Hand-over after the visit to the island freight operator.

They carry medicine, spare parts and fresh food between a harbour and outlying islands, and the boats are too slow. They want a winged cargo drone that takes off and lands vertically, 60 a year, flown daily in rain and salt air.

What they need:
- Payload 20 kg. Their usual carton is 500 x 220 x 180 mm. One loader must get it in and secured without tools.
- Empty mass with batteries 75 kg, so 95 kg at take-off. Their flight permit is written for that.
- 55 km on one charge, including two minutes of hover, cruising at 25 m/s or more.
- Landing platforms have railings, so nothing may be wider than 3.6 m when ready to fly.
- Between sites it travels in a trailer measuring 2.4 x 1.8 m inside. Two people must pack and unpack it by hand, without tools.
- If any one lift motor stops, it must still hold itself up and land.
- If all power is lost, it must reach the ground no faster than 7.5 m/s.
- It must take touchdowns at 0.8 m/s on all feet without damage. A bent landing part must be replaceable on site.
- Ground staff must be able to cut all drive power at the aircraft and from a distance.

They accept a factory cost of 45,000 euros with batteries. Above that, the boats win.

We would build it in our own sheet-metal and machining shop. We have no laminating room, and 60 aircraft a year won't pay back large mould tools. Two fitters do the assembly.

# The design

**1. Loads first**

At 95 kg the aircraft weighs 95 x 9.81 = 932 N. I want about twice that in thrust, so that it can still climb and steer in a gust: 1,890 N, or 472 N for each of four arms. Each arm is designed for 700 N, one and a half times its peak. Each wing panel is designed for 240 N at 770 mm from its root, which is 185 N m.

**2. Eight rotors on four arms**

Four single rotors lose because one dead motor brings the aircraft down. Eight separate 880 mm rotors in a ring need 880 / sin 22.5° = 2,300 mm between opposite centres, so 3,180 mm overall. That passes the railings, but needs eight folding arms. Four coaxial pairs need four. The price is that each lower rotor works in the upper one's wake.

With one motor dead, its opposite number is throttled back and six rotors carry 155 N each. In hover they lean 10° sideways, so each must push 158 N. A rotor takes 15 N m at 236 N, so about 10.0 N m here. The direct-drive motors are rated 10 N m, and 16 at peak. Hover takes under 8.

Each shaft runs in two 6001 bearings. The one at the base is held both ways, so the same motor works upright or inverted.

**3. Wing, pusher and a nose-up stance**

At 30 m/s I estimate 400 N of lift from the wing and 47 N from a small pusher. The fuselage stands 16° nose-up, so that it lies level when the aircraft leans into cruise.

I estimate 140 A in cruise and 305 A in hover. At 67 V, 55 km takes 30.6 minutes x 9.4 kW = 4.8 kWh, and two minutes of hover 0.7 kWh. Two 52 Ah packs hold 7.0 kWh and weigh 28.6 kg.

A one-piece 3.2 m wing wouldn't enter the trailer. Two panels slide onto a 28 x 3 mm joiner tube, each held by one pin. The joiner sees 186 N m / 1,334 mm³ = 139 MPa. Further out the 20 x 1.5 mm spar sees 92 N m, or 244 MPa, so it is 7075.

**4. Arms that fold with their wiring**

Spread, the rotors cover 2.3 x 2.7 m, too much for the trailer. Arms that come off would mean power plugs opened daily in salt air. So the arms fold 90°, and their leads pass on both sides of the hinge pin and loop inside the yoke.

- The tube is 40 x 1.5 mm, 7075. At the knuckle's mouth 700 N x 627 mm = 439 N m gives 261 MPa. A 30 mm tube would see about 480 MPa, which leaves almost no margin.
- The rotor axis leans 18° about the arm. The upright part of the load puts 484 N m on two bushes 34 mm apart: 14.2 kN, or 102 MPa of the 250 allowed.
- The sideways part, 157 N m, goes to an 8 mm lock pin at 21 mm radius: 7.5 kN, or 74 MPa in double shear. The hinge answers with the same force, which brings one bush to about 128 MPa.
- Front arms sit 164 mm lower than rear arms, so that folded arms can cross.

**5. A sheet-metal box instead of a moulded shell**

A laminate shell would be lighter, but we can't make one, and its moulds would break the cost aim. The fuselage is a box 890 x 180 x 275 mm: 1.2 mm 7075 sides, bent 5052 floor and lid, and a milled 7075 bulkhead at each end. One bulkhead, one yoke and one knuckle pattern serve both ends, which saves programs and fixtures.

The nose hump is deep and curved in two directions. At 60 a year it is printed. The tail is bent sheet.

**6. A pod that loads from the nose**

The fuselage blocks a top hatch, and a side door long enough for the carton would cut a frame. The pod's nose therefore drops as a door, released by a spring plunger. Inside, 211 mm is free above a 236 mm wide floor. A stop places a 500 mm carton under the rotors' centre, and a strap holds it there.

The pod hangs on rubber by through bolts. Their washers can't pass the hangers' holes, so it stays on if the rubber fails.

**7. Coming down**

A 16 m² canopy gives √(2 x 932 / (1.225 x 2.2 x 16)) = 6.6 m/s. Its launcher pushes on a shelf that lies on the front yoke.

Each 25 x 2 mm leg is held by one bolt. A side's two legs are bonded to a rail between them, so they are changed as a pair. Legs and thick rubber feet absorb about 50 J, by estimate.

**8. Power that can be cut**

One bistable contactor breaks the plus line ahead of two copper bars, which feed nine fused controllers. A stop switch on the tail, a remote receiver, the parachute and the flight controller can each trip it. Two converters feed the flight controller separately. The contactor stays closed until a pulse opens it, so without 12 V neither switch nor remote could cut the drives. A backup cell behind the pusher's controller therefore carries switch, receiver and trip coil. The receiver takes 0.5 W, so two hours use 1 Wh of the cell's 3.6. Each day staff turn the key off with the contactor closed and the rotors still, and press the switch: the contactor must open. At full thrust a lift controller draws about 116 A through a 100 A fuse, so full thrust is for seconds only.

Each pack is held by four M5 thumb screws, with a nylon patch against shaking loose. The patch wears each time the screw is turned out, so a screw that goes in without drag must be replaced. At 0.5 N m above the patch's drag they press it down with 4 x 500 N, 14 times its weight.

**Making**
- Laser and brake: floor, tray, lid, tail, shelves. Laser without bends: side panels, pod frames, plywood ribs, plastic covers.
- Milled: bulkheads, yokes, head blocks, hangers. Turned: motor bases, bells, shafts, hinge pins. Shafts and pins are also hardened and ground.
- Vacuum-formed ASA: wing skins, and the pod's two ends from one tool. The pod shell is bent hot from one sheet.
- Moulded: only the rubber foot.
- Bought: motor kits, blades, controllers, packs, contactor, parachute, avionics, lock pins.

**Assembly and service**
1. Fuse boxes and insulators on the floor; one side, bulkheads, leg sockets, busbars.
2. Tray with contactor and converters, frames, joiner, second side.
3. Legs, yokes, parachute lugs, equipment shelves.
4. Arms with motors and controllers, then hump and tail.
5. Packs, lid, pod, wings, rotors.

The lid stays on between moves, and charging is through a 40 A socket.

**Check against the brief**
- Payload 20 kg: missed under the 95 kg permit. The empty mass leaves only 16.3 kg, though the pod is laid out for 20. The cure lies in the empty mass, below.
- Carton: met, with 236 mm of floor width and 211 mm of height. Loading without tools: met at the door, whose plunger is pulled by hand; the strap's buckle isn't in the model yet and must close by hand too.
- Empty mass 75 kg: missed. The pieces add up to about 76.7 kg and the harness to 2 kg, so about 98.7 kg at take-off. Aluminium in place of laminate costs this. At least 3.7 kg, plus what the changes below weigh, must come out of structure and harness, not the packs: 45 Ah ones save up to 28.6 x 7 / 52 = 3.9 kg, but their 6.0 kWh shrink to 4.8 once aged to 80%, short of the 5.5. If that fails, would the operator take 16.3 kg, or seek a permit for 98.7?
- 55 km: 5.5 of 7.0 kWh by estimate; to be tested. Packs aged to 80% hold 5.6, hardly more, so the test must also settle when they are replaced. Cruise 25 m/s: designed for 30; to be tested.
- Width 3.6 m: met, 3.21 m.
- Trailer: met, about 1.8 x 1.6 m with wings off; the two panels, 1.5 m long, fit in the 0.6 m left over. Packing by hand: missed for now, and still to be tested. No step needs a tool, but the packs stay in, so two people lift 35 to 40 kg each. That is too heavy. The packs' own screws turn by hand, but the lid over them needs a key: it must get hand catches in place of its 12 screws, tight enough to carry the twist of the box. With one motor out that is (310 - 155) N x 0.707 m = 110 N m; what a landing on one corner adds has to be worked out. With the catches in, the packs travel apart and each person lifts (78.7 - 28.6) / 2 = 25 kg, at the price of pack plugs opened at every move; the two are wired in parallel, so only an equally charged pair may be plugged in. The order matters too. The rear arm folds first, and the front head passes its parked rotor by only 6 mm.
- One motor out: not shown. It takes 10.0 N m at 95 kg, all of the continuous rating, and 10.4 at 98.7 kg, which is over it. Either the motor's maker confirms this torque for as long as a landing takes, or a stronger motor goes in; then to be tested.
- Descent 7.5 m/s: 6.7 m/s at 98.7 kg by calculation, once the canopy is open; to be tested. In low hover it is missed: a free fall of 7.5² / (2 x 9.81) = 2.9 m already reaches the limit. The least opening height must be established, a faster launcher sought, and the operator asked about any gap that remains.
- Touchdown 0.8 m/s: 32 J of about 50; to be tested. Leg replaceable on site: met, but as a side's pair with its rail, on two bolts, and the antenna's lead must be unplugged under the hump.
- Power cut from a distance: provided, and for two hours after the 12 V fails, by the backup cell; the remote's range isn't shown and must be tested. At the aircraft: met with the rotors still, by the tail switch and the same cell, but missed while they turn. The tail switch is about 0.3 m from the rear blades' circle, so with rotors turning staff must use the remote. The switch must move to a wing tip, 0.7 m clear of the blades' circles, which costs a small plug at the wing's root. Two things have to be worked out: a plug that closes as the panel slides on and keeps salt water out, and a way for the lead through the wing's foam. The model below doesn't have the wing-tip switch, the lid's hand catches, the strap's buckle or the lighter structure yet, and all four hold up its release.
- Rain and salt: to be tested. The lift motors are open to the air, and only their bearings are sealed. Daily flying: the fatigue life of arm tubes, hinge pins and wing joiner has yet to be worked out, with the tubes' holes, the pins' grooves and the salt.
- 60 a year: to be tested. Most pieces need no tool of their own, but the wing skins take four open vacuum forms 1.5 m long. Whether two fitters are enough depends on the hours for each aircraft, which aren't worked out.
- 45,000 euros: not costed, which must be done before release. Shared patterns, flat sheet and the printed hump serve it.
- Accepted: a full charge takes at least 104 Ah / 40 A = 2.6 hours, and until the hand catches are in, changing packs means undoing the lid's 12 screws with a key and the packs' 8 by hand.

design.py (build123d, millimetres) builds the pieces and their assembly, and ends with product, the parts list, where each made piece names the folder of its shop programs. Its other words: bodies: what moves as one, the first standing still; joins: how the copies of a body hold; joints: a tree, each at 0 in the pose drawn; stops: copies that meet at the end of a range; cables: drawn only; order: each copy with the way it comes from, and how far; show: about six seconds of the product at work; carries: the load of its use; yearly: how many are made in a year; spec: the ratings, loads, sizes and flows of such a product; drives: what moves each axis; tools: tool points with their payload; balances: it walks, flies, swims or balances. Part 1 of 4:

FILE: design.py
"""Winged X8 cargo drone: four coaxial lift heads on folding arms, a pusher, two wing panels and a belly pod."""
import functools
import math

from build123d import *


# Body axes: x to the aircraft's left, y aft, z up from the middle of the fuselage floor.
PITCH = 16  # nose up on the ground
BODY_AT = (0, 17, 460)
PITCHES = {3: 0.5, 4: 0.7, 5: 0.8, 6: 1.0, 8: 1.25, 12: 1.75}  # ISO coarse threads
CLEAR = {3: 3.4, 4: 4.5, 5: 5.5, 6: 6.6}  # ISO 273 medium clearance holes
TAP_PILOT, TAP_CLEAR = 2.2, 3.2  # for ST2.9 tapping screws
CLINCH = {3: (4.2, 6.3, 1.5), 4: (5.4, 7.9, 2), 6: (8.7, 11, 4)}  # self-clinching nuts: hole, body and height
DOWEL, DOWEL_SEAT = (4, 8), 4.1  # ISO 2338; they locate pieces while these are bonded
GLUE, LEAD_IN = 0.2, 0.5  # bond gap, on a diameter or between two skins; chamfer at the mouth of a seat

# Fuselage box
BOX_L, BOX_W, BOX_H = 890, 180, 275
SHEET, BEND_R = 1.2, 1.5
BOX_END, SIDE_X, INNER_X, TOP_Z = BOX_L / 2, BOX_W / 2, BOX_W / 2 - SHEET, BOX_H - SHEET
PANEL_H = 271
FLOOR_L, FLOOR_LIP = 864, 24
NOTCH_DEPTH, NOTCH_R = 5, 3  # the floor's lips are cut away at the leg sockets
FLOOR_SCREW_Y, FLOOR_SCREW_Z = (-420, -295, -140, 0, 140, 295, 420), 14
BULK_T, BULK_R, BULK_WINDOW, BULK_RIM = 25, 14, 146, 8
BULK_FACE = BOX_END + BULK_T / 2
BULK_BOLT_X, BULK_M6_DEPTH = 81, 19
SIDE_SCREW_Z, EDGE_THREAD = (30, 115, 197, 238), 10.5
COWL_SCREW_Z = (SIDE_SCREW_Z, (30, 72, 115, 156, 197))  # hump and tail
LONGERON = (6, 25)
TRAY_Z, TRAY_L, TRAY_LIP, TRAY_SCREW_Y, TRAY_SCREW_Z = 60, 842, 16, (-360, 0, 360), 50
FRAME_T, FRAME_Y, FRAME_TOP, FRAME_RIM, FRAME_SCREW_Z = 10, (-415, -53, 53, 415), 232, 11, 146
SEAT_T, SEAT_Y, SEAT_Z, SEAT_DOWELS = 6, (-20, 172), (186, 240), [(42, 208), (140, 208)]
LID_LIP, LID_PLAY = 15, 0.3
LID_SEAL, SEAL_SQUEEZE = (6, 4), 0.3  # foam on the longerons sheds rain off the packs; the bay is vented at both ends
LONGERON_TOP = TOP_Z - LID_SEAL[1] * (1 - SEAL_SQUEEZE)
HATCH, HATCH_T, GASKET_T = (140, 206), 2, 1.5  # the panels are bonded on rubber and come off with the lid
HATCH_OPENING = (HATCH[0] - 30, HATCH[1] - 60, 40)  # wide corners carry the twist of the box
HATCH_Y = [222 * (k - 1.5) for k in range(4)]
CATCH, CATCH_Y, CATCH_Z = (20, 26), (-420, -255, -85, 85, 255, 420), 254
STRIP, STRIP_T = (866, 11), SHEET + LID_PLAY  # the catches squeeze it by a fifth, until the lid's lips meet the sides

# Hump: rows of height, length ahead of the bulkhead, and fullness in plan
HUMP_WALL, HUMP_EDGE_R, HUMP_RIM, HUMP_SECTIONS = 2, 14, 0.2 - BULK_T / 2, 26
HUMP_HALF_W = INNER_X + 0.2 + HUMP_WALL
HUMP = [(-2.2, 70, 2.6), (22, 92, 2.6), (48, 140, 2.5), (72, 214, 2.5), (100, 262, 2.7), (145, 286, 3), (195, 278, 3.2), (240, 250, 3.2), (268, 216, 3.2),
        (277, 186, 3.2)]
HUMP_TOP = HUMP[-1][0]
CHUTE, CHUTE_R, CHUTE_Y = (134, 140, 166), 24, 75  # 3 litres: a canopy of 16 m2 at Cd 2.2 sinks at 6.6 m/s
CHUTE_PLAY, CHUTE_LAP = 1.5, 5  # round the canister in the roof's opening, and of the hatch on its gasket
NOSE_ANTENNA_Y, ANTENNA = 166, (20, 40)
BRIDLE_FOOT, BRIDLE_TONGUE, BRIDLE_EYE = (12, 8, 40), (7, 26, 14), (6.5, 18)  # the parachute's 4.7 kN pulls in the plane of two lugs, at 105 MPa

# Tail cone
TAIL_T, TAIL_R, TAIL_END, TAIL_END_HALF_W, TAIL_END_Z = 1, 10, 895, 30, 214
TAIL_TOP = TOP_Z - BEND_R
TAIL_TAPER = math.degrees(math.atan((INNER_X - TAIL_END_HALF_W) / (TAIL_END - BULK_FACE)))
DECK_SCREW_Y, DECK_SCREW_Z = (570, 715, 850), 264
TAIL_ANTENNA_Y, STOP_Y = 507, 585
VENT_Y = [680 + 14 * k for k in range(7)]
CAMERA_BODY, CAMERA_Y, CAMERA_BOLT = (34, 38, 30), 862, 12
MOUNT_T, MOUNT_Z, MOUNT_LEG, MOUNT_SCREW_Z = 2, (228, 270), 26, (236, 251)
MOUNT_SCREW_Y = TAIL_END - MOUNT_LEG + 9
PUSHER_Z, PUSHER_D, PUSHER_MOTOR_D, PUSHER_MOTOR_L, PUSHER_BOLT, PUSHER_HUB_T = 249, 420, 62, 56, 11, 14
PUSHER_BOLTS = [(x * PUSHER_BOLT, y * PUSHER_BOLT) for x in (1, -1) for y in (1, -1)]
PUSHER_HUB_BOLTS = [(PUSHER_BOLT, 0), (0, PUSHER_BOLT), (-PUSHER_BOLT, 0), (0, -PUSHER_BOLT)]
PUSHER_BLADE = [(10, 20, 11, 0, 0, 0), (30, 24, 8, 26, 0, 0), (65, 36, 6, 30, -2, 0), (105, 38, 5, 24, -2, 0), (150, 31, 3.5, 18, -1, 0), (190, 22, 2.2, 14, -1, 0),
                (PUSHER_D / 2, 11, 1.2, 13, -2, 0)]

# Shelves in hump and tail
SHELF_T, SHELF_W, SHELF_L, SHELF_TIP, SHELF_LIP, SHELF_BOLT_Z, SHELF_WINDOW = 2, 176, 192, 110, 26, 16, (68, 100, 10)
SHELF_Z = (105, 156)  # the hump's shelf lies on the front yoke, which takes the launcher's recoil
STANDOFF_D, STANDOFF_H = 4.2, 8
BOARD, BOARD_R, COVER, COVER_H = (116, 86, 1.6), 3, (124, 98, 2), 26  # the cover keeps drips off the board's plugs
BOARD_PLUGS = {**{f"drive {k + 1}": (11 * k - 44, -36) for k in range(9)},
               **{name: (11 * k - 27.5, -19) for k, name in enumerate(("pack A", "pack B", "receiver", "radio", "parachute"))},
               "supply A": (-51, -8), "supply B": (-38.5, -8), "coils": (38.5, -8), "stop": (44, 8),
               "power A": (-38, 36), "power B": (-24, 36), "pilot": (2, 36), "data": (28, 36), "backup": (15, 30)}
PILOT, RADIO, RECEIVER = (94.5, 44.3, 17.3), (84, 30, 20), (50, 30, 16)
BACKUP, BACKUP_AT = (40, 50, 18), (31, 155)  # behind the pusher's controller, beside its phase leads
PILOT_Y, RADIO_Y, RECEIVER_Y, PAD_T = 158, 172, 150, 5

# Arms
HINGE_X, HINGE_OUT, ARM_Z, SWEEP, ARM_L, HEAD_ROLL, FOLD = 104, 62, (74, 238), 34, 727, 18, 90
TUBE_D, TUBE_WALL, TUBE_START = 40, 1.5, 32
YOKE_GAP, CHEEK_T, WEB_T, YOKE_BOLT_Z, YOKE_WINDOW = 46, 8, 8, 13, (130, 26)
YOKE_HALF_H = YOKE_GAP / 2 + CHEEK_T
FRICTION_WASHER = (32, 1)  # the hinge nut pinches two with 1.5 kN: 12 N m of friction against the 8 of a loose arm's weight
KNUCKLE_R, KNUCKLE_H, KNUCKLE_FRONT, KNUCKLE_FLAT, SOCKET_D, SOCKET_END = 27, YOKE_GAP - 2 * FRICTION_WASHER[1], 12, 30, 48, 100
WIRE_BORE, WIRE_SLOT = 28, (29, 20, 6.5)  # the leads pass on both sides of the hinge pin
PIN_D, BUSH_D, BUSH_L = 14, 16, 10  # a bush bears 69 MPa at peak thrust and 102 at 700 N, of 250 allowed
PIN_HEAD, PIN_THREAD, PIN_RELIEF, PIN_WASHER = (18, 5), (12, 20), (9.4, 3), (24, 13, 2.5)
PIN_SHANK, PIN_GRIP = PIN_D - 0.03, 2 * YOKE_HALF_H - 0.5
LOCK_D, LOCK_R, LOCK_ANGLE, PARK_ANGLE, ARM_PIN_L = 8, 21, -75, 75, 70  # the pin's holes in the knuckle, spread and folded
DOG_THREAD, DOG_D, DOG_L, DOG_SCREW_L, DOG_ANGLE, GROOVE_DEPTH = 8, 5.5, 4.3, 12, 100, 4.5  # ISO 4028 stop screws in both cheeks
ROOT_BOLT_X, ROOT_SPOT_Z = 66, 23  # the cross bolts back up the bond in shear; their lock nuts are only snug
NOTCH_OUT = HINGE_OUT + 33

# Heads
BLOCK, BLOCK_WAIST, BLOCK_POST, BLOCK_THREAD = (108, 56, 44), 45, 14, 11
TUBE_END = ARM_L + BLOCK[0] / 2
# The rear arms fall toward their lamps: rain leaves through tube and block by a drain on each side, cleared after bonding
DRAIN_X, DRAIN_ANGLE, BLOCK_DRAIN, TUBE_DRAIN = 30, 35, 5, 6
DRAIN_Z = -TUBE_D / 2 * math.cos(math.radians(DRAIN_ANGLE))
MOTOR_BOLTS = [(x, y) for x in (-48, 48) for y in (-22, 22)]
ESC, ESC_X, ESC_BOLT = (104, 58, 20), -116, (44, 22)
ESC_BOLTS = [(sx * ESC_BOLT[0], sy * ESC_BOLT[1]) for sx in (-1, 1) for sy in (-1, 1)]
RING_SIDE, RING_T, WIRE_HOLE = 56, 10, 18

# Lift motor, z up from its base
MOTOR_D, BASE_D, BASE_T, POST_D, POST_H, STATOR_SHOULDER = 94, 90, 6, 36, 48, 40
BASE_VENTS, BASE_VENT_D, LEAD_BORE = [(x, y) for x in (-15, 15) for y in (-31, 31)], 16, 13.2
BEARING, BEARING_Z, SHOULDER_D = (12, 28, 8), (7, 40), 24  # 6001-2RS
BEARING_SEAT, FLOAT_SEAT, JOURNAL_D = BEARING[1] - 0.02, BEARING[1] + 0.02, BEARING[0] + 0.005  # N7, H7 and k5
CIRCLIP, CIRCLIP_GROOVE = (23.6, 1.2), (29.4, 1.3)  # DIN 472: the lower bearing takes the thrust both ways
WAVE_WASHER, WAVE_GAP = (27.5, 23, 1.2), 1  # the upper bearing floats on it
STATOR_D, STATOR_Z, END_TURNS, AIR_GAP = 83, (12, 47), 4, 0.5
CAN_D, CAN_Z = 90, (8, 56)
BELL_Z, BELL_SPIGOT, BELL_BOSS, BELL_VENT = 62, 4, 17, (32, 19)
BELL_HUB, HUB_CLEAR = 26, 0.5  # the hub spreads over the floating bearing, clear of its outer ring, and keeps the vents' spray off its seal
SHAFT_SEAT, SHAFT_HEAD, SHAFT_THREAD, SHAFT_RELIEF = 14, (18, 4), 10, (8.4, 2)  # the nut drives nothing; it gets 12 N m and thread locker, and the head block shuts it in
SHAFT_TIP, SHAFT_STEP, PRESS_D = 0.5, BEARING_Z[0] + SHAFT_RELIEF[1], SHAFT_SEAT + 0.03
SHAFT_CONE_Z, SHAFT_FILLET = POST_H + 0.5, 1.2  # a 45 degree cone with a round root leads from the journal to the bell's seat
SLEEVE_D, SLEEVE_L, SLEEVE_BORE = 16, BEARING_Z[1] - BEARING_Z[0] - BEARING[2], BEARING[0] + 0.2
HUB_T, HUB_W, HUB_PILLAR, ROOT_T, ROOT_R, CAP_T, BLADE_BOLT = 9, 38, 27, 12, 14, 5, 29
BLADE_PIVOT, BLADE_WASHER = (8, 25, 6, 11), (26, 0.5)  # ISO 7379: the shoulder ends short, so that the nut draws the cap down on two PTFE washers
ROOT_GAP, BLADE_BORE = ROOT_T + 2 * BLADE_WASHER[1], BLADE_PIVOT[0] + 0.1
HUB_H, BLADE_BOLTS, PIVOT_DEPTH = HUB_T + ROOT_GAP, [(BLADE_BOLT, 0), (-BLADE_BOLT, 0)], BLADE_PIVOT[1] - CAP_T - ROOT_GAP + 0.5
BLADE_SWING, BLADE_STOWED = 100.7, 84  # until the root meets the hub's pillar; until the two blades lie side by side
HUB_BOLTS = [(x, y) for x in (-8, 8) for y in (-13, 13)]
ROTOR_D = 880
# Blade rows: radius, chord, thickness, twist, lead, rise. The bought blades' camber of 4% isn't drawn
BLADE = [(46, 21, 10, 0, 0, 0), (70, 28, 9, 12, -1, 0), (105, 58, 8, 24, -8, -2), (145, 72, 7, 23, -11, -2), (220, 66, 6, 19, -8, 0), (300, 53, 4.5, 14, -5, 1),
         (380, 38, 3, 12, -4, 2), (420, 27, 2, 11, -5, 3), (ROTOR_D / 2, 12, 1.2, 11, -8, 3)]
ROTOR_ANGLES = (22, 6, 100, 26, 30, 150, 174, 9)
ROTOR_PARKED = 8  # a rear lower rotor's angle to its arm while the arms are folded

# Wing, x out from the root, y aft from the leading edge
WING_AT, DIHEDRAL, INCIDENCE = (91.5, -110, 221), 1.5, 4
PANEL_L, ROOT_CHORD, TIP_CHORD, TIP_SETBACK = 1510, 345, 190, 92
UPPER_RISE, LOWER_RISE, EDGE_R, SKIN_T, TIP_T = 0.08, 0.058, 2, 0.8, 3
RIBS = {"Root rib": (0, 12), "Socket rib": (388, 12), "Middle rib": (770, 6), "Outer rib": (1140, 6),
        "Tip rib": (PANEL_L + GLUE / 2 - 12, 12)}  # start, thickness
POUR_HOLE, POUR_AT = 14, 0.2  # foam poured through the ribs backs skins and seams: they wrinkle at 18 MPa and bear 6 in cruise
JOINER_D, JOINER_WALL, JOINER_R, JOINER_AT, JOINER_REACH, JOINER_CHAMFER = 28, 3, 200, (120, 4), 250, 2
WING_SOCKET_D, WING_SOCKET_L, SPAR_D, SPAR_AT = 32, 400, 20, (175, 2)
PEG_D, PEG_L, PEG_AT, SPAR_L = 8, 20, (265, 2), sum(RIBS["Outer rib"])
WING_LOCK_D, WING_LOCK_X = 6, JOINER_REACH - 20  # the joiner is drilled near its ends, where it bears no moment
WING_LOCK_HOLE, WING_PIN_L, SPAR_WALL, WING_SOCKET_WALL = 15, 35, 1.5, (WING_SOCKET_D - JOINER_D - 0.4) / 2
PEG_SEAT_D, TIP_SCREWS = PEG_D + 0.1, [(140, 2), (215, 2)]

# Legs. One bolt holds each, so that a side's pair comes off; a leg yields at 2.7 kN, and its foot gives 8 mm by then: 50 J in all, or 1 m/s.
LEG_D, LEG_WALL, LEG_X, LEG_Y, LEG_Z, LEG_R, LEG_START = 25, 2, 208, (-248, 199), 22, 60, 70
LEG_SOCKET_TUBE, LEG_SOCKET_D, LEG_SOCKET_END, LEG_PLAY = (35, 5.5), 32, 140, 0.2
FLANGE_T, FLANGE_R, FLANGE_BOLT, FLANGE_TIP = 10, 20.5, 26, 7
FOOT_D, FOOT_NECK, FOOT_H, FOOT_RIM, SOLE, LEG_PLUG = 40, 30, 40, 7, 20, (3, 12)  # a plug spreads the tube's load over the thick sole
RAIL_D, RAIL_WALL, RAIL_Z, TEE_T, TEE_R, TEE_L, RAIL_SEAT = 16, 2, 135, 22, 16, 40, 18  # rails and clips don't conduct, for the antennas' sake
LEAD_AT, GROMMET_D = (LEG_Y[0] + 40, LEG_Z + 14), 6  # where a link antenna's lead enters
CLIP_T, CLIP_Y, CLIP_DROP, WHIP_D = 6, (-70, 25), 18, 10
HANGER_T, HANGER_R, HANGER_FLAT, HANGER_STRUT, HANGER_OFFSET = 16, 21.5, 21, (9, 16), 36
HANGER_X = LEG_SOCKET_END - HANGER_T / 2
# The pod hangs on through bolts. Each has a sleeve, a rubber ring on both sides of the hanger, and a washer that can't pass the hanger's hole
DAMPER, DAMPER_SPIGOT, DAMPER_SLEEVE, DAMPER_WASHER = (16, 10), (11, 4), (8, 5.3, 30), (15, 5.3, 1.2)

# Pod
POD_W, POD_H, POD_TOP, POD_Y, POD_WALL, POD_R = 320, 236, -38, (-508, 496), 1.2, 13.5
FAIRING_VENT = ((0, 86, 151), (0, -2, -1), 14)  # place, direction and size
FAIRING_DRAIN = ((0, -106, 96), (0, 7, -2), 5)  # at the pod's lowest point, for rain and melt water
FAIRING_L, HANGER_SOLE = 250, POD_TOP + DAMPER[1] - LEG_Z
HANGER_FOOT = DAMPER_SLEEVE[2] - POD_WALL - GLUE - 2 * DAMPER[1]
POD_LEG, POD_LEG_X, POD_LEG_Y = (20, 82), 140, (-478, 350)
POD_HANG_Y = [y + HANGER_OFFSET for y in LEG_Y]
POD_FRAME_Y = sorted((*POD_LEG_Y, *POD_HANG_Y))
POD_FRAME_T, POD_FRAME_RIM, POD_GUSSET, POD_FLOOR, POD_FLOOR_Y = 10, 8, (36, 20), (236, 4), (-485, 355)
POD_FRAME = (POD_W - 2 * (POD_WALL + GLUE), POD_H - 2 * (POD_WALL + GLUE))
POD_DECK_Z = POD_FRAME_RIM - POD_FRAME[1] / 2 + POD_FLOOR[1]
BEARER_Y, BEARER_H, SEAM_RING_T = sum(POD_HANG_Y) / 2, 60, 12  # the bearer halves the floor's longest span
# A parcel of 500 that lies against the cargo stop is under the rotors' centre; a 25 mm strap runs over it to a buckle at the mouth
CARGO_STOP_T, CARGO_WINDOW, LASH_SLOT, LASH_Y = 4, (100, 70, 15), (28, 5), -440
LASH_DIP, LASH_DIP_L, LASH_RAMP = 2, 60, 15  # the strap is looped round the last frame's top beam, which dips to let it pass under the shell
CARGO_STOP_Y = POD_FRAME_Y[-1] - POD_FRAME_T / 2 - CARGO_STOP_T
DOOR_OPEN, DOOR_BOLT_X, DOOR_BOLT_OUT, LEAF_T, HINGE_DROP, STRAP_W = 100, 50, 14, 3, 5, 30
DOOR_BAR, LATCH_BAR_L, DOOR_BAR_Z = (124, 12, 6), 280, POD_WALL + 0.85  # bars back the door's wall at the hinge and at the plunger
DAMPER_THREAD, POD_LEG_THREAD, POD_LEG_BORE = 12, 12, (15, 67)
DOOR_PLAY = 0.1  # the door shuts on the shell's rim, within the catch of its plunger
LATCH_Y = POD_Y[0] - DOOR_PLAY - DOOR_BOLT_OUT
PLUNGER_D, PLUNGER_SEAT, PLUNGER_H, PLUNGER_LIFT, LATCH_HOLE, LATCH_SINK = 6, 8.3, 10, 7, 6.5, 9

# Power
BATTERY, BATTERY_BOLT_X, LUG_T = (160, 350, 178), 55, 6
PLUG, PLUG_Y, PLUG_DEPTH, POLE_X = (54, 26, 38), -125, 10, 12  # on top of the pack, where a hand grips it; plus is at the pack's own +x
BAR, BAR_X = (20, 610, 3), 22
INSULATOR, INSULATOR_Y, INSULATOR_BOLT = (60, 10, 45), (-147, 0, 147), 10  # spans of 150 ring at 220 Hz, above the blades' 130
BAR_Z = SHEET + INSULATOR[2]
FUSE_BOX, FUSE_BOX_Y, FUSE_BOX_BOLT, FUSE_LID, WAY_PITCH = (100, 100, INSULATOR[2]), 335, 40, (92, 68, 8), 18  # each under a window of the tray
CONTACTOR, TERMINAL_COVER, STUD_X, CONTACTOR_BOLT = (54, 36, 58), (54, 14, 18), 13, (35, -11)
CONVERTER, CONVERTER_X, CONVERTER_BOLT, EAR_T = (22, 60, 40), 64, 36, 3
DUCT_WINDOW, DUCT_WINDOW_Y, TRIM_T, TRIM_LAP = (96, 18, 6), 35, 1.5, 3
BAR_TERMINALS, BAR_END_Y = (-DUCT_WINDOW_Y, DUCT_WINDOW_Y), FUSE_BOX_Y - FUSE_BOX_BOLT
CONTACTOR_BOLTS, CONVERTER_BOLTS = [(s * CONTACTOR_BOLT[0], CONTACTOR_BOLT[1]) for s in (1, -1)], [(0, s * CONVERTER_BOLT) for s in (1, -1)]
TRAY_BOLTS = [*CONTACTOR_BOLTS, *[(s * CONVERTER_X, y) for s in (1, -1) for _, y in CONVERTER_BOLTS]]  # all are turned from above
UNIT_THREAD = 11  # depth of the threads in bought units
PORT_AT, PORT_D, PORT_L = (-12, 140), 22, 30  # under the wing roots: the master switch on the left, the charging socket on the right

BASE = (Align.CENTER, Align.CENTER, Align.MIN)
TOP = (Align.CENTER, Align.CENTER, Align.MAX)
X, Y, Z = Vector(1, 0, 0), Vector(0, 1, 0), Vector(0, 0, 1)
SIDES = (1, -1)


def sin(degrees):
    return math.sin(math.radians(degrees))


def cos(degrees):
    return math.cos(math.radians(degrees))


def polar(radius, degrees):
    return Vector(radius * cos(degrees), radius * sin(degrees))


def spot(frame, x=0, y=0, z=0):
    return (frame * Pos(x, y, z)).position


def way(frame, direction):
    return spot(frame, *direction) - frame.position


def aim(frame, point, up):
    """A place at a point of the frame, with its z along up."""
    return frame * Plane(point, z_dir=up).location


# Frames. Arms run front left, front right, rear left, rear right; each has its upper motor first.
BODY = Pos(BODY_AT) * Rot(-PITCH, 0, 0)
ENDS = [BODY * Rot(0, 0, 180), BODY]  # y points out of the box
CORNERS = [(sx, sy) for sy in (-1, 1) for sx in SIDES]
ARMS = [BODY * Pos(sx * HINGE_X, sy * (BOX_END + HINGE_OUT), ARM_Z[sy > 0]) * Rot(0, 0, sy * (SWEEP if sx > 0 else 180 - SWEEP)) for sx, sy in CORNERS]
KNUCKLES = [arm * Rot(180 * (sx != sy), 0, 0) for arm, (sx, sy) in zip(ARMS, CORNERS)]
HEADS = [arm * Pos(ARM_L, 0, 0) * Rot(sx * HEAD_ROLL, 0, 0) for arm, (sx, _) in zip(ARMS, CORNERS)]
HALVES = [head * Rot(turn, 0, 0) for head in HEADS for turn in (0, 180)]
MOTORS = [half * Pos(0, 0, BLOCK[2] / 2) for half in HALVES]
ROTORS = [motor * Rot(0, 0, angle) for motor, angle in zip(MOTORS, ROTOR_ANGLES)]
HANDS = [sx * sy * up for sx, sy in CORNERS for up in SIDES]  # 1 turns anticlockwise, seen from above
ESCS = [half * Pos(ESC_X, RING_SIDE / 2, 0) * Rot(-90, 0, 0) for half in HALVES]
WINGS = [BODY * Pos(side * WING_AT[0], *WING_AT[1:]) * Rot(0, -side * DIHEDRAL, 0) * Rot(-INCIDENCE, 0, 0) for side in SIDES]
JOINER_SEAT, PEG_SEAT = (spot(BODY.inverse() * WINGS[0], 0, *at) for at in (JOINER_AT, PEG_AT))
JOINER = BODY * Pos(0, JOINER_SEAT.Y, JOINER_SEAT.Z - JOINER_SEAT.X * sin(DIHEDRAL) / cos(DIHEDRAL))
JOINER_HALF = JOINER_SEAT.X / cos(DIHEDRAL) + JOINER_REACH
SOCKET_OUT = (JOINER_SEAT.X - SIDE_X - WING_SOCKET_D / 2 * sin(DIHEDRAL)) / cos(DIHEDRAL)  # the socket meets the side panel as the lock holes line up
LEVEL = Vector(0, cos(PITCH), sin(PITCH))  # in the body's axes; the leg bolts lie so, on the legs' neutral axis
BOWS = [spot(BODY, 0, y, LEG_Z) for y in LEG_Y]
RAIL_L = BOWS[1].Y - BOWS[0].Y - 2 * RAIL_SEAT
POD = BODY * Pos(0, 0, POD_TOP - POD_H / 2)
DOOR = POD * Pos(0, POD_Y[0] - DOOR_PLAY, 0) * Rot(90, 0, 0)
DOOR_HINGE = POD * Pos(0, POD_Y[0], -POD_H / 2 - HINGE_DROP)
SHELVES = [ENDS[end] * Pos(0, BULK_FACE, z) for end, z in ((0, SHELF_Z[0]), (1, SHELF_Z[1]), (1, SHELF_Z[0]))]  # parachute, avionics, pusher controller
PUSHER = BODY * Pos(0, TAIL_END + MOUNT_T, PUSHER_Z) * Rot(-90, 0, 0)
# The tail's inner faces: its sloping bottom, and its left side with x aft and y up
TAIL_BOTTOM = Plane((0, BULK_FACE, TAIL_T), x_dir=X, z_dir=(0, -TAIL_END_Z, TAIL_END - BULK_FACE))
TAIL_KINK = Vector(INNER_X, BULK_FACE + 1, 0)
TAIL_SIDE = Plane(TAIL_KINK - X * BEND_R + polar(BEND_R, TAIL_TAPER), x_dir=polar(1, 90 + TAIL_TAPER), z_dir=polar(1, TAIL_TAPER))
CAMERA = TAIL_BOTTOM.location * Pos(0, (CAMERA_Y - BULK_FACE) / TAIL_BOTTOM.y_dir.Y, 0)


def tail_side(y, z, out=0):
    """The point of the tail's left side at y and z, out from its inner face."""
    return TAIL_SIDE.from_local_coords(((y - TAIL_SIDE.origin.Y) / cos(TAIL_TAPER), z, out))


def drill(points, along, d, depth):
    with Locations(*[Plane(p, z_dir=along) for p in points]):
        Cylinder(d / 2, depth, align=BASE, mode=Mode.SUBTRACT)


def tap(points, along, d, depth):
    """Blind threads, drilled three pitches deeper."""
    drill(points, along, d, depth)
    drill(points, along, d - PITCHES[d], depth + 3 * PITCHES[d])


def lead_in(points, along, d):
    with Locations(*[Plane(p, z_dir=along) for p in points]):
        Cone(d / 2 + LEAD_IN, d / 2, LEAD_IN, align=BASE, mode=Mode.SUBTRACT)


def holes(points, d):
    with Locations(*points):
        Circle(d / 2, mode=Mode.SUBTRACT)


def window(points, width, height, radius):
    with Locations(*points):
        RectangleRounded(width, height, radius, mode=Mode.SUBTRACT)


def quarters(*corners):
    """The corners of the first quadrant, mirrored into all four."""
    return [(sx * x, sy * y) for sx, sy in ((1, 1), (-1, 1), (-1, -1), (1, -1)) for x, y in corners[:: sx * sy]]


def turned(*profile):
    """A solid of revolution about z from (radius, z) corners."""
    with BuildPart() as part:
        with BuildSketch(Plane.XZ):
            Polygon(*profile, align=None)
        revolve(axis=Axis.Z)
    return part.part


def washer(d, bore, t):
    return tube(d, (d - bore) / 2, t)


def tube(d, wall, length):
    with BuildPart() as part:
        Cylinder(d / 2, length, align=BASE)
        Hole(d / 2 - wall)
    return part.part


def channel(width, height, length, t=SHEET, r=BEND_R):
    """A bent U along y, open upward, its underside at z = 0."""
    with BuildPart() as part:
        with BuildSketch(Plane.XZ):
            with Locations((0, height)):
                RectangleRounded(width, 2 * height, r + t)
                RectangleRounded(width - 2 * t, 2 * (height - t), r, mode=Mode.SUBTRACT)
                Rectangle(width, height, align=(Align.CENTER, Align.MIN), mode=Mode.SUBTRACT)
        extrude(amount=length / 2, both=True)
    return part.part


def bend(edge, length, t, r, angle):
    """The bend that starts along x of a sheet's inner face (z inward), and the inner face of the flange after it."""
    section = Face(Wire.make_polygon([edge.from_local_coords(p) for p in ((0, 0, 0), (length, 0, 0), (length, 0, -t), (0, 0, -t))]))
    return Solid.revolve(section, angle, Axis(edge.from_local_coords((0, 0, r)), edge.x_dir)), Plane(edge.location * Pos(0, 0, r) * Rot(angle, 0, 0) * Pos(0, 0, -r))


def on(plane, *points):
    return [tuple(plane.to_local_coords(Vector(p)))[:2] for p in points]


# ---------------------------------------------------------------- fuselage
FLOOR_SCREWS, TRAY_SCREWS = [(y, FLOOR_SCREW_Z) for y in FLOOR_SCREW_Y], [(y, TRAY_SCREW_Z) for y in TRAY_SCREW_Y]
FLANGE_SCREWS = [(y + s * FLANGE_BOLT, LEG_Z) for y in LEG_Y for s in SIDES]
FUSE_BOX_BOLTS = quarters((FUSE_BOX_BOLT, FUSE_BOX_BOLT))
DUCT_SCREWS = [*[(s * INSULATOR_BOLT, y) for y in INSULATOR_Y for s in SIDES], *[(x, s * FUSE_BOX_Y + y) for s in SIDES for x, y in FUSE_BOX_BOLTS]]


def make_side_panel():
    with BuildPart() as part:
        with BuildSketch(Plane.YZ):
            Rectangle(BOX_L - 0.4, PANEL_H, align=(Align.CENTER, Align.MIN))
            holes([(s * (BOX_END - BULK_T / 4), z) for s in SIDES for z in SIDE_SCREW_Z], CLEAR[4])
            holes([*[(y, FRAME_SCREW_Z) for y in FRAME_Y], *[(y, CATCH_Z) for y in CATCH_Y]], CLEAR[4])
            holes([*FLOOR_SCREWS, *TRAY_SCREWS], CLEAR[3])
            holes([(y, LEG_Z) for y in LEG_Y], LEG_SOCKET_D + 3)
            holes(FLANGE_SCREWS, CLEAR[5])
            holes([LEAD_AT], GROMMET_D)
            holes([PORT_AT], PORT_D + 0.4)
            holes([(JOINER_SEAT.Y, JOINER_SEAT.Z)], JOINER_D + 1)
            holes([(PEG_SEAT.Y, PEG_SEAT.Z)], PEG_D + 1)
            holes(SEAT_DOWELS, DOWEL_SEAT)
        extrude(amount=SHEET / 2, both=True)
    return part.part


def make_floor():
    with BuildPart() as part:
        add(channel(2 * INNER_X, FLOOR_LIP, FLOOR_L))
        with BuildSketch():
            with Locations(*[(s * INNER_X, y) for s in SIDES for y in LEG_Y]):
                RectangleRounded(2 * NOTCH_DEPTH, 2 * (FLANGE_BOLT + FLANGE_TIP + 1), NOTCH_R)
        extrude(amount=FLOOR_LIP, mode=Mode.SUBTRACT)
        drill([(-INNER_X, *at) for at in FLOOR_SCREWS], X, CLINCH[3][0], BOX_W)
        drill(DUCT_SCREWS, Z, CLEAR[4], SHEET)
    return part.part


YOKE_BOLTS = [(s * BULK_BOLT_X, z) for s in SIDES for z in (-YOKE_BOLT_Z, YOKE_BOLT_Z)]
BULK_M6 = [(x, z0 + z) for z0 in ARM_Z for x, z in YOKE_BOLTS]
BULK_M4 = [(s * BULK_BOLT_X, z + SHELF_BOLT_Z) for s in SIDES for z in SHELF_Z]
BULK_EDGE = [*[(-BULK_T / 4, z) for z in SIDE_SCREW_Z], *[(BULK_T / 4, z) for z in sorted({*COWL_SCREW_Z[0], *COWL_SCREW_Z[1]})]]


def make_bulkhead():
    """One pattern serves both ends: it has the low and the high yoke's threads."""
    with BuildPart() as part:
        with BuildSketch(Plane.XZ):
            with Locations((0, TOP_Z / 2)):
                RectangleRounded(2 * INNER_X, TOP_Z, BULK_R)
            window([(0, TOP_Z / 2)], BULK_WINDOW, TOP_Z - 2 * BULK_RIM, 10)
        extrude(amount=BULK_T / 2, both=True)
        tap([(x, BULK_T / 2, z) for x, z in BULK_M6], -Y, 6, BULK_M6_DEPTH)
        tap([(x, BULK_T / 2, z) for x, z in BULK_M4], -Y, 4, EDGE_THREAD)
        for s in SIDES:
            tap([(s * INNER_X, y, z) for y, z in BULK_EDGE], -s * X, 4, EDGE_THREAD)
    return part.part


def make_longeron():
    with BuildPart() as part:
        Box(LONGERON[0], FLOOR_L, LONGERON[1], align=TOP)
        drill([(-LONGERON[0] / 2, y, CATCH_Z - LONGERON_TOP) for y in CATCH_Y], X, 4, LONGERON[0])
    return part.part


def make_wing_seat():
    with BuildPart() as part:
        with BuildSketch(Plane.YZ):
            with Locations((sum(SEAT_Y) / 2, sum(SEAT_Z) / 2)):
                RectangleRounded(SEAT_Y[1] - SEAT_Y[0], SEAT_Z[1] - SEAT_Z[0], 6)
            holes([(JOINER_SEAT.Y, JOINER_SEAT.Z - 0.15)], JOINER_D + 0.4)
            holes([(PEG_SEAT.Y, PEG_SEAT.Z - 0.15)], PEG_D + 0.4)
            holes(SEAT_DOWELS, DOWEL_SEAT)
            window([(95, sum(SEAT_Z) / 2)], 70, 32, 10)
        extrude(amount=SEAT_T / 2, both=True)
    return part.part


def make_battery_tray():
    """Cables and busbars run in the duct under it."""
    with BuildPart() as part:
        add(channel(2 * INNER_X, TRAY_LIP, TRAY_L).mirror(Plane.XY))
        with BuildSketch():
            with Locations(*[(0, s * y) for s in SIDES for y in (150, 318)]):
                RectangleRounded(124, 140, 20)
            with Locations(*[(0, s * DUCT_WINDOW_Y) for s in SIDES]):
                RectangleRounded(*DUCT_WINDOW)
        extrude(amount=-SHEET, mode=Mode.SUBTRACT)
        drill(TRAY_BOLTS, -Z, CLINCH[4][0], SHEET)
        drill([(-INNER_X, y, z - TRAY_Z) for y, z in TRAY_SCREWS], X, CLINCH[3][0], BOX_W)
    return part.part


def make_bay_frame():
    shoulder, neck = SEAT_Z[0] - 1, INNER_X - SEAT_T - 0.5
    with BuildPart() as part:
        with BuildSketch(Plane.XZ) as outline:
            Polygon((0, TRAY_Z), (INNER_X, TRAY_Z), (INNER_X, shoulder), (neck, shoulder), (neck, FRAME_TOP), (0, FRAME_TOP), align=None)
            mirror(about=Plane.YZ)
            fillet(outline.vertices(), 2)
            window([(0, (TRAY_Z + FRAME_TOP) / 2)], 2 * (neck - FRAME_RIM + 2), FRAME_TOP - TRAY_Z - 2 * FRAME_RIM, 12)
        extrude(amount=FRAME_T / 2, both=True)
        drill([(s * BATTERY_BOLT_X, 0, FRAME_TOP) for s in SIDES], -Z, 5, FRAME_RIM)
        for s in SIDES:
            tap([(s * INNER_X, 0, FRAME_SCREW_Z)], -s * X, 4, EDGE_THREAD)
    return part.part


def make_lid():
    with BuildPart() as part:
        add(channel(BOX_W + 2 * (SHEET + LID_PLAY), LID_LIP, BOX_L - 1).mirror(Plane.XY))
        with BuildSketch():
            with Locations(*[(0, y) for y in HATCH_Y]):
                RectangleRounded(*HATCH_OPENING)
        extrude(amount=-SHEET, mode=Mode.SUBTRACT)
    return part.part


def make_top_panel():
    with BuildPart() as part:
        with BuildSketch():
            RectangleRounded(*HATCH, 10)
        extrude(amount=HATCH_T)
    return part.part


def make_panel_gasket():
    with BuildPart() as part:
        with BuildSketch():
            RectangleRounded(HATCH[0] + 4, HATCH[1] + 4, 12)
            window([(0, 0)], *HATCH_OPENING)
        extrude(amount=GASKET_T)
    return part.part


def make_catch():
    with BuildPart() as part:
        with BuildSketch(Plane.YZ):
            with Locations((0, CATCH[1] / 2 - 7)):
                RectangleRounded(*CATCH, 3)
            holes([(0, 0)], CLEAR[4])
        extrude(amount=SHEET / 2, both=True)
    return part.part


def make_seal_strip():
    with BuildPart() as part:
        with BuildSketch(Plane.YZ):
            RectangleRounded(*STRIP, 2)
            holes([(y, 0) for y in CATCH_Y], CLEAR[4])
        extrude(amount=STRIP_T / 2, both=True)
    return part.part


def make_bridle_lug():
    """Bolted in the threads that the high yoke would use. Its tongue stands forward, to one side, so that the cord passes inside the hump."""
    (wide, foot, _), thick, (eye, out) = BRIDLE_FOOT, BRIDLE_TONGUE[0], BRIDLE_EYE
    with BuildPart() as part:
        Box(*BRIDLE_FOOT, align=(Align.CENTER, Align.MIN, Align.CENTER))
        with Locations((-wide / 2, 0, 0)):
            Box(*BRIDLE_TONGUE, align=(Align.MIN, Align.MIN, Align.CENTER))
        chamfer(part.edges().group_by(Axis.Y)[-1], LEAD_IN)
        drill([(-wide / 2, out, 0)], X, eye, thick)
        lead_in([(-wide / 2, out, 0)], X, eye)
        lead_in([(thick - wide / 2, out, 0)], -X, eye)
        drill([(0, 0, s * YOKE_BOLT_Z) for s in SIDES], Y, CLEAR[6], foot)
    return part.part


def hump_body(wall):
    """Lofted upward through plan sections that are evenly spaced along the side profile; x points forward from the bulkhead."""
    profile = Edge.make_spline([Vector(n, length, z) for z, length, n in HUMP])
    rim, sections = HUMP_RIM - wall, []
    for k in range(HUMP_SECTIONS + 1):
        (n, length, z), (_, ahead, up) = profile @ (k / HUMP_SECTIONS), profile % (k / HUMP_SECTIONS)
        edge = max(z - (HUMP_TOP - HUMP_EDGE_R), 0) / HUMP_EDGE_R
        half = HUMP_HALF_W - wall - (HUMP_EDGE_R - wall) * (1 - math.sqrt(1 - 0.94 * edge**2))
        length = length - wall * up - rim
        z = {0: HUMP[0][0] + wall, HUMP_SECTIONS: HUMP_TOP - wall}.get(k, z + wall * ahead)
        reach = [(abs(cos(9 * j)) ** n + abs(sin(9 * j)) ** n) ** (-1 / n) for j in range(21)]
        points = [Vector(rim + length * r * sin(9 * j) * (j < 20), -half * r * cos(9 * j), z) for j, r in enumerate(reach)]
        nose = Edge.make_spline(points, [X * s * length / 6.4 for s in SIDES], parameters=list(range(21)), scale=False)
        sections.append(Wire([nose, Edge.make_line(points[-1], points[0])]))
    return Solid.make_loft(sections)


def hump_notch():
    """Room for the yoke on both sides."""
    depth, half = NOTCH_OUT - BULK_T / 2, YOKE_HALF_H + 1
    with BuildPart() as part:
        with BuildSketch(Plane.XZ) as outline:
            with Locations((0, ARM_Z[0])):
                Polygon((depth, -half), (depth, half), (-BULK_T, half + 2), (-BULK_T, -half - 2), align=None)
            fillet(outline.vertices().group_by(Axis.X)[-1], 8)
        extrude(amount=BOX_W, both=True)
    return part.part


def round_chute(margin):
    return CHUTE[0] + 2 * margin, CHUTE[1] + 2 * margin, CHUTE_R + margin


def make_hump():
    with BuildPart() as part:
        add(hump_body(0))
        add([hump_body(HUMP_WALL), hump_notch()], mode=Mode.SUBTRACT)
        with BuildSketch(Plane.XY.offset(HUMP_TOP - 8)):
            with Locations((CHUTE_Y, 0)):
                RectangleRounded(*round_chute(CHUTE_PLAY), rotation=90)
        extrude(amount=10, mode=Mode.SUBTRACT)
        drill([(NOSE_ANTENNA_Y, 0, HUMP_TOP)], -Z, 8.4, 2 * HUMP_WALL)
        drill([(-BULK_T / 4, -BOX_W, z) for z in COWL_SCREW_Z[0]], Y, CLEAR[4], 2 * BOX_W)
    return part.part


def make_hatch_gasket():
    with BuildPart() as part:
        with BuildSketch():
            RectangleRounded(*round_chute(CHUTE_PLAY + CHUTE_LAP))
            window([(0, 0)], *round_chute(CHUTE_PLAY))
        extrude(amount=GASKET_T)
    return part.part


def make_chute_hatch():
    with BuildPart() as part:
        with BuildSketch():
            RectangleRounded(*round_chute(CHUTE_PLAY + CHUTE_LAP))
        extrude(amount=HATCH_T)
    return part.part


def make_tail_tub():
    """A sloping bottom, two rolled corners, and upright sides that end in a cuff on the bulkhead."""
    inward, run = -TAIL_SIDE.z_dir, TAIL_BOTTOM.z_dir.cross(TAIL_SIDE.z_dir).normalized()
    centre = Plane(TAIL_BOTTOM.offset(TAIL_R).origin, z_dir=TAIL_BOTTOM.z_dir).intersect(TAIL_SIDE.offset(-TAIL_R)).position
    foot = centre - TAIL_BOTTOM.z_dir * TAIL_R
    front, back = (foot + run * ((y - foot.Y) / run.Y) for y in (BULK_FACE + 7, TAIL_END))
    corner, side = bend(Plane(back, x_dir=-run, z_dir=TAIL_BOTTOM.z_dir), (back - front).length, TAIL_T, TAIL_R, TAIL_BOTTOM.z_dir.get_angle(inward))
    low, high, kink_y = COWL_SCREW_Z[1][0] - 10, ARM_Z[1] - YOKE_HALF_H - 1, TAIL_SIDE.origin.Y
    kink, _ = bend(Plane(TAIL_KINK + Z * low, x_dir=Z, z_dir=-X), high - low, TAIL_T, BEND_R, TAIL_TAPER)
    with BuildPart() as part:
        with BuildSketch(TAIL_BOTTOM):
            Polygon(*on(TAIL_BOTTOM, (0, front.Y, front.Z), front, back, (0, back.Y, back.Z)), align=None)
        extrude(amount=-TAIL_T)
        add([corner, kink])
        with BuildSketch(side):
            edge = [(TAIL_END, MOUNT_Z[0]), (TAIL_END, TAIL_TOP), (BOX_END + NOTCH_OUT, TAIL_TOP), (BOX_END + NOTCH_OUT, high), (kink_y, high), (kink_y, low)]
            Polygon(((back - front).length, 0), *on(side, *[tail_side(y, z) for y, z in edge[::-1]]), (0, 0), align=None)
            holes(on(side, *[tail_side(y, DECK_SCREW_Z) for y in DECK_SCREW_Y]), CLINCH[3][0])
            holes(on(side, *[tail_side(MOUNT_SCREW_Y, z) for z in MOUNT_SCREW_Z]), CLEAR[3])
        extrude(amount=TAIL_T, dir=TAIL_SIDE.z_dir)
        with BuildSketch(Plane.YZ.offset(INNER_X)):
            with Locations((BOX_END + 0.2, low)):
                Rectangle(TAIL_KINK.Y - BOX_END - 0.2, high - low, align=Align.MIN)
            holes([(BOX_END + BULK_T / 4, z) for z in COWL_SCREW_Z[1]], CLEAR[4])
        extrude(amount=TAIL_T)
        mirror(about=Plane.YZ)
        drill([spot(CAMERA, 0, s * CAMERA_BOLT) for s in SIDES], -TAIL_BOTTOM.z_dir, CLEAR[3], TAIL_T)
        drill([CAMERA.position], -TAIL_BOTTOM.z_dir, 8, TAIL_T)
    return part.part


def make_tail_deck():
    root, front, back = (tail_side(y, TOP_Z, TAIL_T - BEND_R) for y in (BULK_FACE, BOX_END + NOTCH_OUT + 2, TAIL_END - 1))
    length = (back - front).length
    corner, lip = bend(Plane(front, x_dir=TAIL_SIDE.x_dir, z_dir=-Z), length, TAIL_T, BEND_R, 90)
    with BuildPart() as part:
        with BuildSketch(Plane.XY.offset(TOP_Z)):
            Polygon((0, BOX_END + 0.2), (root.X, BOX_END + 0.2), *on(Plane.XY, root, back), (0, back.Y), align=None)
        extrude(amount=TAIL_T)
        add(corner)
        with BuildSketch(lip):
            Rectangle(length, LID_LIP - BEND_R, align=Align.MIN)
            holes(on(lip, *[tail_side(y, DECK_SCREW_Z) for y in DECK_SCREW_Y]), CLEAR[3])
        extrude(amount=-TAIL_T)
        mirror(about=Plane.YZ)
        with BuildSketch(Plane.XY.offset(TOP_Z)):
            with Locations(*[(0, y) for y in VENT_Y]):
                SlotOverall(54, 6)
        extrude(amount=TAIL_T, mode=Mode.SUBTRACT)
        drill([(0, TAIL_ANTENNA_Y, TOP_Z)], Z, 8.4, TAIL_T)
        drill([(0, STOP_Y, TOP_Z)], Z, 12.4, TAIL_T)
    return part.part


def make_pusher_mount():
    r, height = MOUNT_T, MOUNT_Z[1] - MOUNT_Z[0]
    half = tail_side(TAIL_END - r, 0).X - (r + MOUNT_T) / cos(TAIL_TAPER)
    corner, leg = bend(Plane((half, TAIL_END, MOUNT_Z[1]), x_dir=-Z, z_dir=-Y), height, MOUNT_T, r, 90 - TAIL_TAPER)
    with BuildPart() as part:
        with Locations((0, TAIL_END, MOUNT_Z[0])):
            Box(half, MOUNT_T, height, align=Align.MIN)
        add(corner)
        with BuildSketch(leg):
            Rectangle(height, MOUNT_LEG - r, align=Align.MIN)
            holes(on(leg, *[tail_side(MOUNT_SCREW_Y, z) for z in MOUNT_SCREW_Z]), CLEAR[3])
        extrude(amount=-MOUNT_T)
        mirror(about=Plane.YZ)
        drill([(x, TAIL_END, PUSHER_Z + z) for x, z in PUSHER_BOLTS], Y, CLEAR[4], MOUNT_T)
        drill([(0, TAIL_END, PUSHER_Z)], Y, 16, MOUNT_T)
    return part.part


SHELF_HOLES = [(x, CHUTE_Y + y) for x, y in ESC_BOLTS]


def make_shelf():
    root = 2 * SHELF_T
    corner, lip = bend(Plane((SHELF_W / 2, root, SHELF_T), x_dir=-X, z_dir=Z), SHELF_W, SHELF_T, SHELF_T, 90)
    with BuildPart() as part:
        with BuildSketch() as outline:
            Polygon((-SHELF_W / 2, root), (SHELF_W / 2, root), (SHELF_TIP / 2, SHELF_L), (-SHELF_TIP / 2, SHELF_L), align=None)
            fillet(outline.vertices().group_by(Axis.Y)[-1], 8)
            holes(SHELF_HOLES, STANDOFF_D)
            window([(0, CHUTE_Y)], *SHELF_WINDOW)
        extrude(amount=SHELF_T)
        add(corner)
        with BuildSketch(lip):
            Rectangle(SHELF_W, SHELF_LIP - root, align=Align.MIN)
        extrude(amount=-SHELF_T)
        drill([(s * BULK_BOLT_X, 0, SHELF_BOLT_Z) for s in SIDES], Y, CLEAR[4], SHELF_T)
    return part.part


# ---------------------------------------------------------------- arms
YOKE_PINS = [(s * HINGE_X, HINGE_OUT) for s in SIDES]
YOKE_LOCKS, YOKE_DOGS = ([(s * (HINGE_X + LOCK_R * cos(SWEEP + angle)), HINGE_OUT + LOCK_R * sin(SWEEP + angle)) for angle in angles for s in SIDES]
                         for angles in ((LOCK_ANGLE, PARK_ANGLE - FOLD), (DOG_ANGLE,)))
KNUCKLE_LOCKS = [polar(LOCK_R, angle) for angle in (LOCK_ANGLE, PARK_ANGLE)]


def yoke_outline():
    with BuildSketch() as sketch:
        with BuildLine():
            heel = Vector(INNER_X - 0.5, BULK_T / 2)
            knee, eye = heel + Y * WEB_T, Vector(HINGE_X, HINGE_OUT)
            flank, crown = eye + polar(KNUCKLE_R, -45), eye + polar(KNUCKLE_R, 125)
            waist = crown + polar(62, 215)
            Line((0, heel.Y), heel)
            FilletPolyline(heel, knee, flank, radius=11)
            ThreePointArc(flank, eye + polar(KNUCKLE_R, 40), crown)
            FilletPolyline(crown, waist, (0, waist.Y), radius=20)
            mirror(about=Plane.YZ)
        make_face()
    return sketch.sketch


def make_yoke():
    """Carries both arms of one end; y is measured from the end of the box."""
    with BuildPart() as part:
        extrude(yoke_outline(), amount=YOKE_HALF_H, both=True)
        with Locations((0, BULK_T / 2 + WEB_T, 0)):
            Box(4 * HINGE_X, 2 * HINGE_OUT, YOKE_GAP, align=(Align.CENTER, Align.MIN, Align.CENTER), mode=Mode.SUBTRACT)
        with BuildSketch(Plane.XZ):
            SlotOverall(*YOKE_WINDOW)
        extrude(amount=-BULK_T, mode=Mode.SUBTRACT)
        drill([(x, 0, z) for x, z in YOKE_BOLTS], Y, CLEAR[6], BULK_T)
        drill([(*p, YOKE_HALF_H) for p in YOKE_DOGS], -Z, DOG_THREAD, 2 * YOKE_HALF_H)
        for points, d in ((YOKE_PINS, PIN_D), (YOKE_LOCKS, LOCK_D)):
            drill([(*p, YOKE_HALF_H) for p in points], -Z, d, 2 * YOKE_HALF_H)
            lead_in([(*p, YOKE_HALF_H) for p in points], -Z, d)
    return part.part


GROOVE_W = DOG_D + 0.4
GROOVE_ARC = (DOG_ANGLE + math.degrees(0.2 / LOCK_R), DOG_ANGLE + FOLD - math.degrees(0.2 / LOCK_R))


def knuckle_outline(front=KNUCKLE_FRONT):
    with BuildSketch() as sketch:
        Circle(KNUCKLE_R)
        split(bisect_by=Plane.YZ, keep=Keep.BOTTOM)
        Rectangle(front, 2 * KNUCKLE_R, align=(Align.MIN, Align.CENTER))
    return sketch.sketch

def make_knuckle():
    """x runs out along the arm. Both faces have the stop groove; it is turned over for the other hand."""
    with BuildPart() as part:
        extrude(knuckle_outline(), amount=KNUCKLE_H / 2, both=True)
        chamfer([edge for edge in part.edges().filter_by(Plane.XY) if edge.center().X < KNUCKLE_FRONT - 1], LEAD_IN)
        with BuildSketch(Plane.YZ.offset(KNUCKLE_FRONT)):
            Circle(SOCKET_D / 2)
        extrude(amount=SOCKET_END - KNUCKLE_FRONT)
        chamfer(part.edges().group_by(Axis.X)[-1], 1)
        for s in SIDES:
            with BuildSketch(Plane.XY.offset(s * KNUCKLE_H / 2)):
                Rectangle(2 * KNUCKLE_FLAT, SOCKET_D)
            extrude(amount=s * SOCKET_D, mode=Mode.SUBTRACT)
            with BuildSketch(Plane.XY.offset(s * KNUCKLE_H / 2)):
                SlotArc(Edge.make_circle(LOCK_R, Plane.XY, *GROOVE_ARC), GROOVE_W)
            extrude(amount=-s * GROOVE_DEPTH, mode=Mode.SUBTRACT)
            drill([(ROOT_BOLT_X, 0, s * ROOT_SPOT_Z)], s * Z, 12, 5)
            lead_in([s * Z * KNUCKLE_H / 2], -s * Z, BUSH_D)
            lead_in([at + s * Z * KNUCKLE_H / 2 for at in KNUCKLE_LOCKS], -s * Z, LOCK_D)
        drill([(TUBE_START, 0, 0)], X, TUBE_D + GLUE, SOCKET_END)
        lead_in([(SOCKET_END, 0, 0)], -X, TUBE_D + GLUE)
        drill([(KNUCKLE_FRONT, 0, 0)], X, WIRE_BORE, SOCKET_END)
        with BuildSketch(Plane.YZ.offset(KNUCKLE_FRONT + 1)):
            RectangleRounded(*WIRE_SLOT)
        extrude(amount=-SOCKET_END, mode=Mode.SUBTRACT)
        for at, d in ((Vector(), BUSH_D), *[(at, LOCK_D) for at in KNUCKLE_LOCKS], (Vector(ROOT_BOLT_X, 0), CLEAR[5])):
            drill([at + Z * SOCKET_D], -Z, d, 2 * SOCKET_D)
    return part.part


def make_hinge_pin():
    r, grip, (flats, high) = PIN_SHANK / 2, PIN_GRIP, PIN_HEAD
    thread, relief, tip, neck = PIN_THREAD[0] / 2, PIN_RELIEF[0] / 2, -grip - PIN_THREAD[1], -grip - PIN_RELIEF[1]
    with BuildPart() as part:
        add(turned((0, tip), (thread - 1.2, tip), (thread, tip + 1.2), (thread, neck), (relief, neck), (relief, -grip), (r - 0.5, -grip), (r, -grip + 0.5), (r, 0), (0, 0)))
        with BuildSketch():
            RegularPolygon(flats / 2, 6, major_radius=False)
        extrude(amount=high)
    return part.part


def tube_holes(side):
    """Start, direction and size of the arm tube's cross holes."""
    across = Vector(0, cos(HEAD_ROLL), side * sin(HEAD_ROLL))
    return [(X * x - along * TUBE_D / 2, along, d) for x, along, d in ((ROOT_BOLT_X, Z, CLEAR[5]), (ARM_L, across, CLEAR[5]), (ARM_L + ESC_X, across, WIRE_HOLE))]


def tube_drains(side):
    """Start and direction of the holes that meet the head block's drains."""
    inward = [Z.rotate(Axis.X, side * HEAD_ROLL + s * DRAIN_ANGLE) for s in SIDES]
    return [(X * (ARM_L + DRAIN_X) - along * TUBE_D / 2, along) for along in inward]


def make_arm_tube(side=1):
    with BuildPart() as part:
        with Locations(Plane.YZ.offset(TUBE_START)):
            add(tube(TUBE_D, TUBE_WALL, TUBE_END - TUBE_START))
        for at, along, d in tube_holes(side):
            drill([at], along, d, TUBE_D)
        for at, along in tube_drains(side):
            drill([at], along, TUBE_DRAIN, 2 * TUBE_WALL)
    return part.part


def block_outline():
    with BuildSketch() as sketch:
        RectangleRounded(*BLOCK[:2], 3)
        window([(0, s * (BLOCK_WAIST / 2 + 10)) for s in SIDES], BLOCK[0] - 2 * BLOCK_POST, 20, 7)
    return sketch.sketch


def make_head_block():
    with BuildPart() as part:
        extrude(block_outline(), amount=BLOCK[2] / 2, both=True)
        drill([(-BLOCK[0] / 2, 0, 0)], X, TUBE_D + GLUE, BLOCK[0])
        lead_in([(-BLOCK[0] / 2, 0, 0)], X, TUBE_D + GLUE)
        drill([(0, -BLOCK[1] / 2, 0)], Y, CLEAR[5], BLOCK[1])
        drill([(DRAIN_X, -BLOCK[1] / 2, DRAIN_Z)], Y, BLOCK_DRAIN, BLOCK[1])
        for s in SIDES:
            tap([(x, y, s * BLOCK[2] / 2) for x, y in MOTOR_BOLTS], -s * Z, 5, BLOCK_THREAD)
    return part.part


def make_controller_ring():
    with BuildPart() as part:
        with BuildSketch(Plane.YZ):
            RectangleRounded(RING_SIDE, RING_SIDE, 3)
            holes([(0, 0)], TUBE_D + 0.3)
        extrude(amount=RING_T / 2, both=True)
        for s in SIDES:
            tap([(0, s * RING_SIDE / 2, z * ESC_BOLT[1]) for z in SIDES], -s * Y, 3, EDGE_THREAD)
    return part.part


# ---------------------------------------------------------------- lift motors and rotors
def base_outline():
    with BuildSketch() as sketch:
        Circle(BASE_D / 2)
        RectangleRounded(*BLOCK[:2], 6)
        fillet([v for v in sketch.vertices() if abs(math.hypot(v.X, v.Y) - BASE_D / 2) < 0.01 and v.Y], 7)
    return sketch.sketch


def make_motor_base():
    seat, loose, inner, post = BEARING_SEAT / 2, FLOAT_SEAT / 2, SHOULDER_D / 2, POST_D / 2 - 0.02
    low, high = BEARING_Z[0] + BEARING[2], BEARING_Z[1] - WAVE_GAP
    with BuildPart() as part:
        extrude(base_outline(), amount=BASE_T)
        add(turned((0, BASE_T), (STATOR_SHOULDER / 2, BASE_T), (STATOR_SHOULDER / 2, STATOR_Z[0]), (post, STATOR_Z[0]), (post, POST_H - 0.5), (post - 0.5, POST_H),
                   (0, POST_H)))
        add(turned((0, 0), (seat + 0.5, 0), (seat, 0.5), (seat, low), (inner, low), (inner, high), (loose, high), (loose, POST_H - 0.5), (loose + 0.5, POST_H),
                   (0, POST_H)), mode=Mode.SUBTRACT)
        drill([(0, 0, BEARING_Z[0] - CIRCLIP[1])], Z, *CIRCLIP_GROOVE)
        drill(MOTOR_BOLTS, Z, CLEAR[5], BASE_T)
        drill(BASE_VENTS, Z, BASE_VENT_D, BASE_T)
    return part.part


BELL_VENTS = [tuple(polar(BELL_VENT[0], 45 * k))[:2] for k in range(8)]


def make_bell():
    """The vented end bell; the magnet ring is bonded on its spigot."""
    r, can, bore, under = MOTOR_D / 2, CAN_D / 2 - 0.02, SHAFT_SEAT / 2, CAN_Z[1] - BELL_SPIGOT
    with BuildPart() as part:
        add(turned((bore, POST_H), (BELL_BOSS / 2, POST_H), (BELL_BOSS / 2, POST_H + HUB_CLEAR), (BELL_HUB / 2, POST_H + HUB_CLEAR), (BELL_HUB / 2, under),
                   (can - 0.5, under), (can, under + 0.5), (can, CAN_Z[1]), (r, CAN_Z[1]), (r, BELL_Z - 3), (r - 3, BELL_Z),
                   (bore + 0.5, BELL_Z), (bore, BELL_Z - 0.5)))
        drill(BELL_VENTS, Z, BELL_VENT[1], BELL_Z)
        drill(HUB_BOLTS, Z, 4, BELL_Z)
    return part.part


def make_motor_shaft():
    thread, relief, r, seat, head = SHAFT_THREAD / 2, SHAFT_RELIEF[0] / 2, JOURNAL_D / 2, PRESS_D / 2, SHAFT_HEAD[0] / 2 - 0.02
    top = BELL_Z + SHAFT_HEAD[1]
    with BuildPart() as part:
        with BuildSketch(Plane.XZ) as outline:
            Polygon((0, SHAFT_TIP), (thread - 0.7, SHAFT_TIP), (thread, SHAFT_TIP + 0.7), (thread, BEARING_Z[0]), (relief, BEARING_Z[0]), (relief, SHAFT_STEP),
                    (r - 0.4, SHAFT_STEP), (r, SHAFT_STEP + 0.4),
                    (r, SHAFT_CONE_Z), (seat, SHAFT_CONE_Z + seat - r), (seat, BELL_Z), (head, BELL_Z), (head, top), (0, top), align=None)
            fillet(outline.vertices().sort_by_distance((r, SHAFT_CONE_Z))[0], SHAFT_FILLET)
        revolve(axis=Axis.Z)
    return part.part


def make_bearing_sleeve():
    return tube(SLEEVE_D, (SLEEVE_D - SLEEVE_BORE) / 2, SLEEVE_L)


def hub_outline():
    with BuildSketch() as sketch:
        flank = polar(ROOT_R, 75) + X * BLADE_BOLT
        Polygon(*quarters((flank.X, flank.Y), (HUB_PILLAR / 2, HUB_W / 2)), align=None)
        with Locations(*BLADE_BOLTS):
            Circle(ROOT_R)
    return sketch.sketch
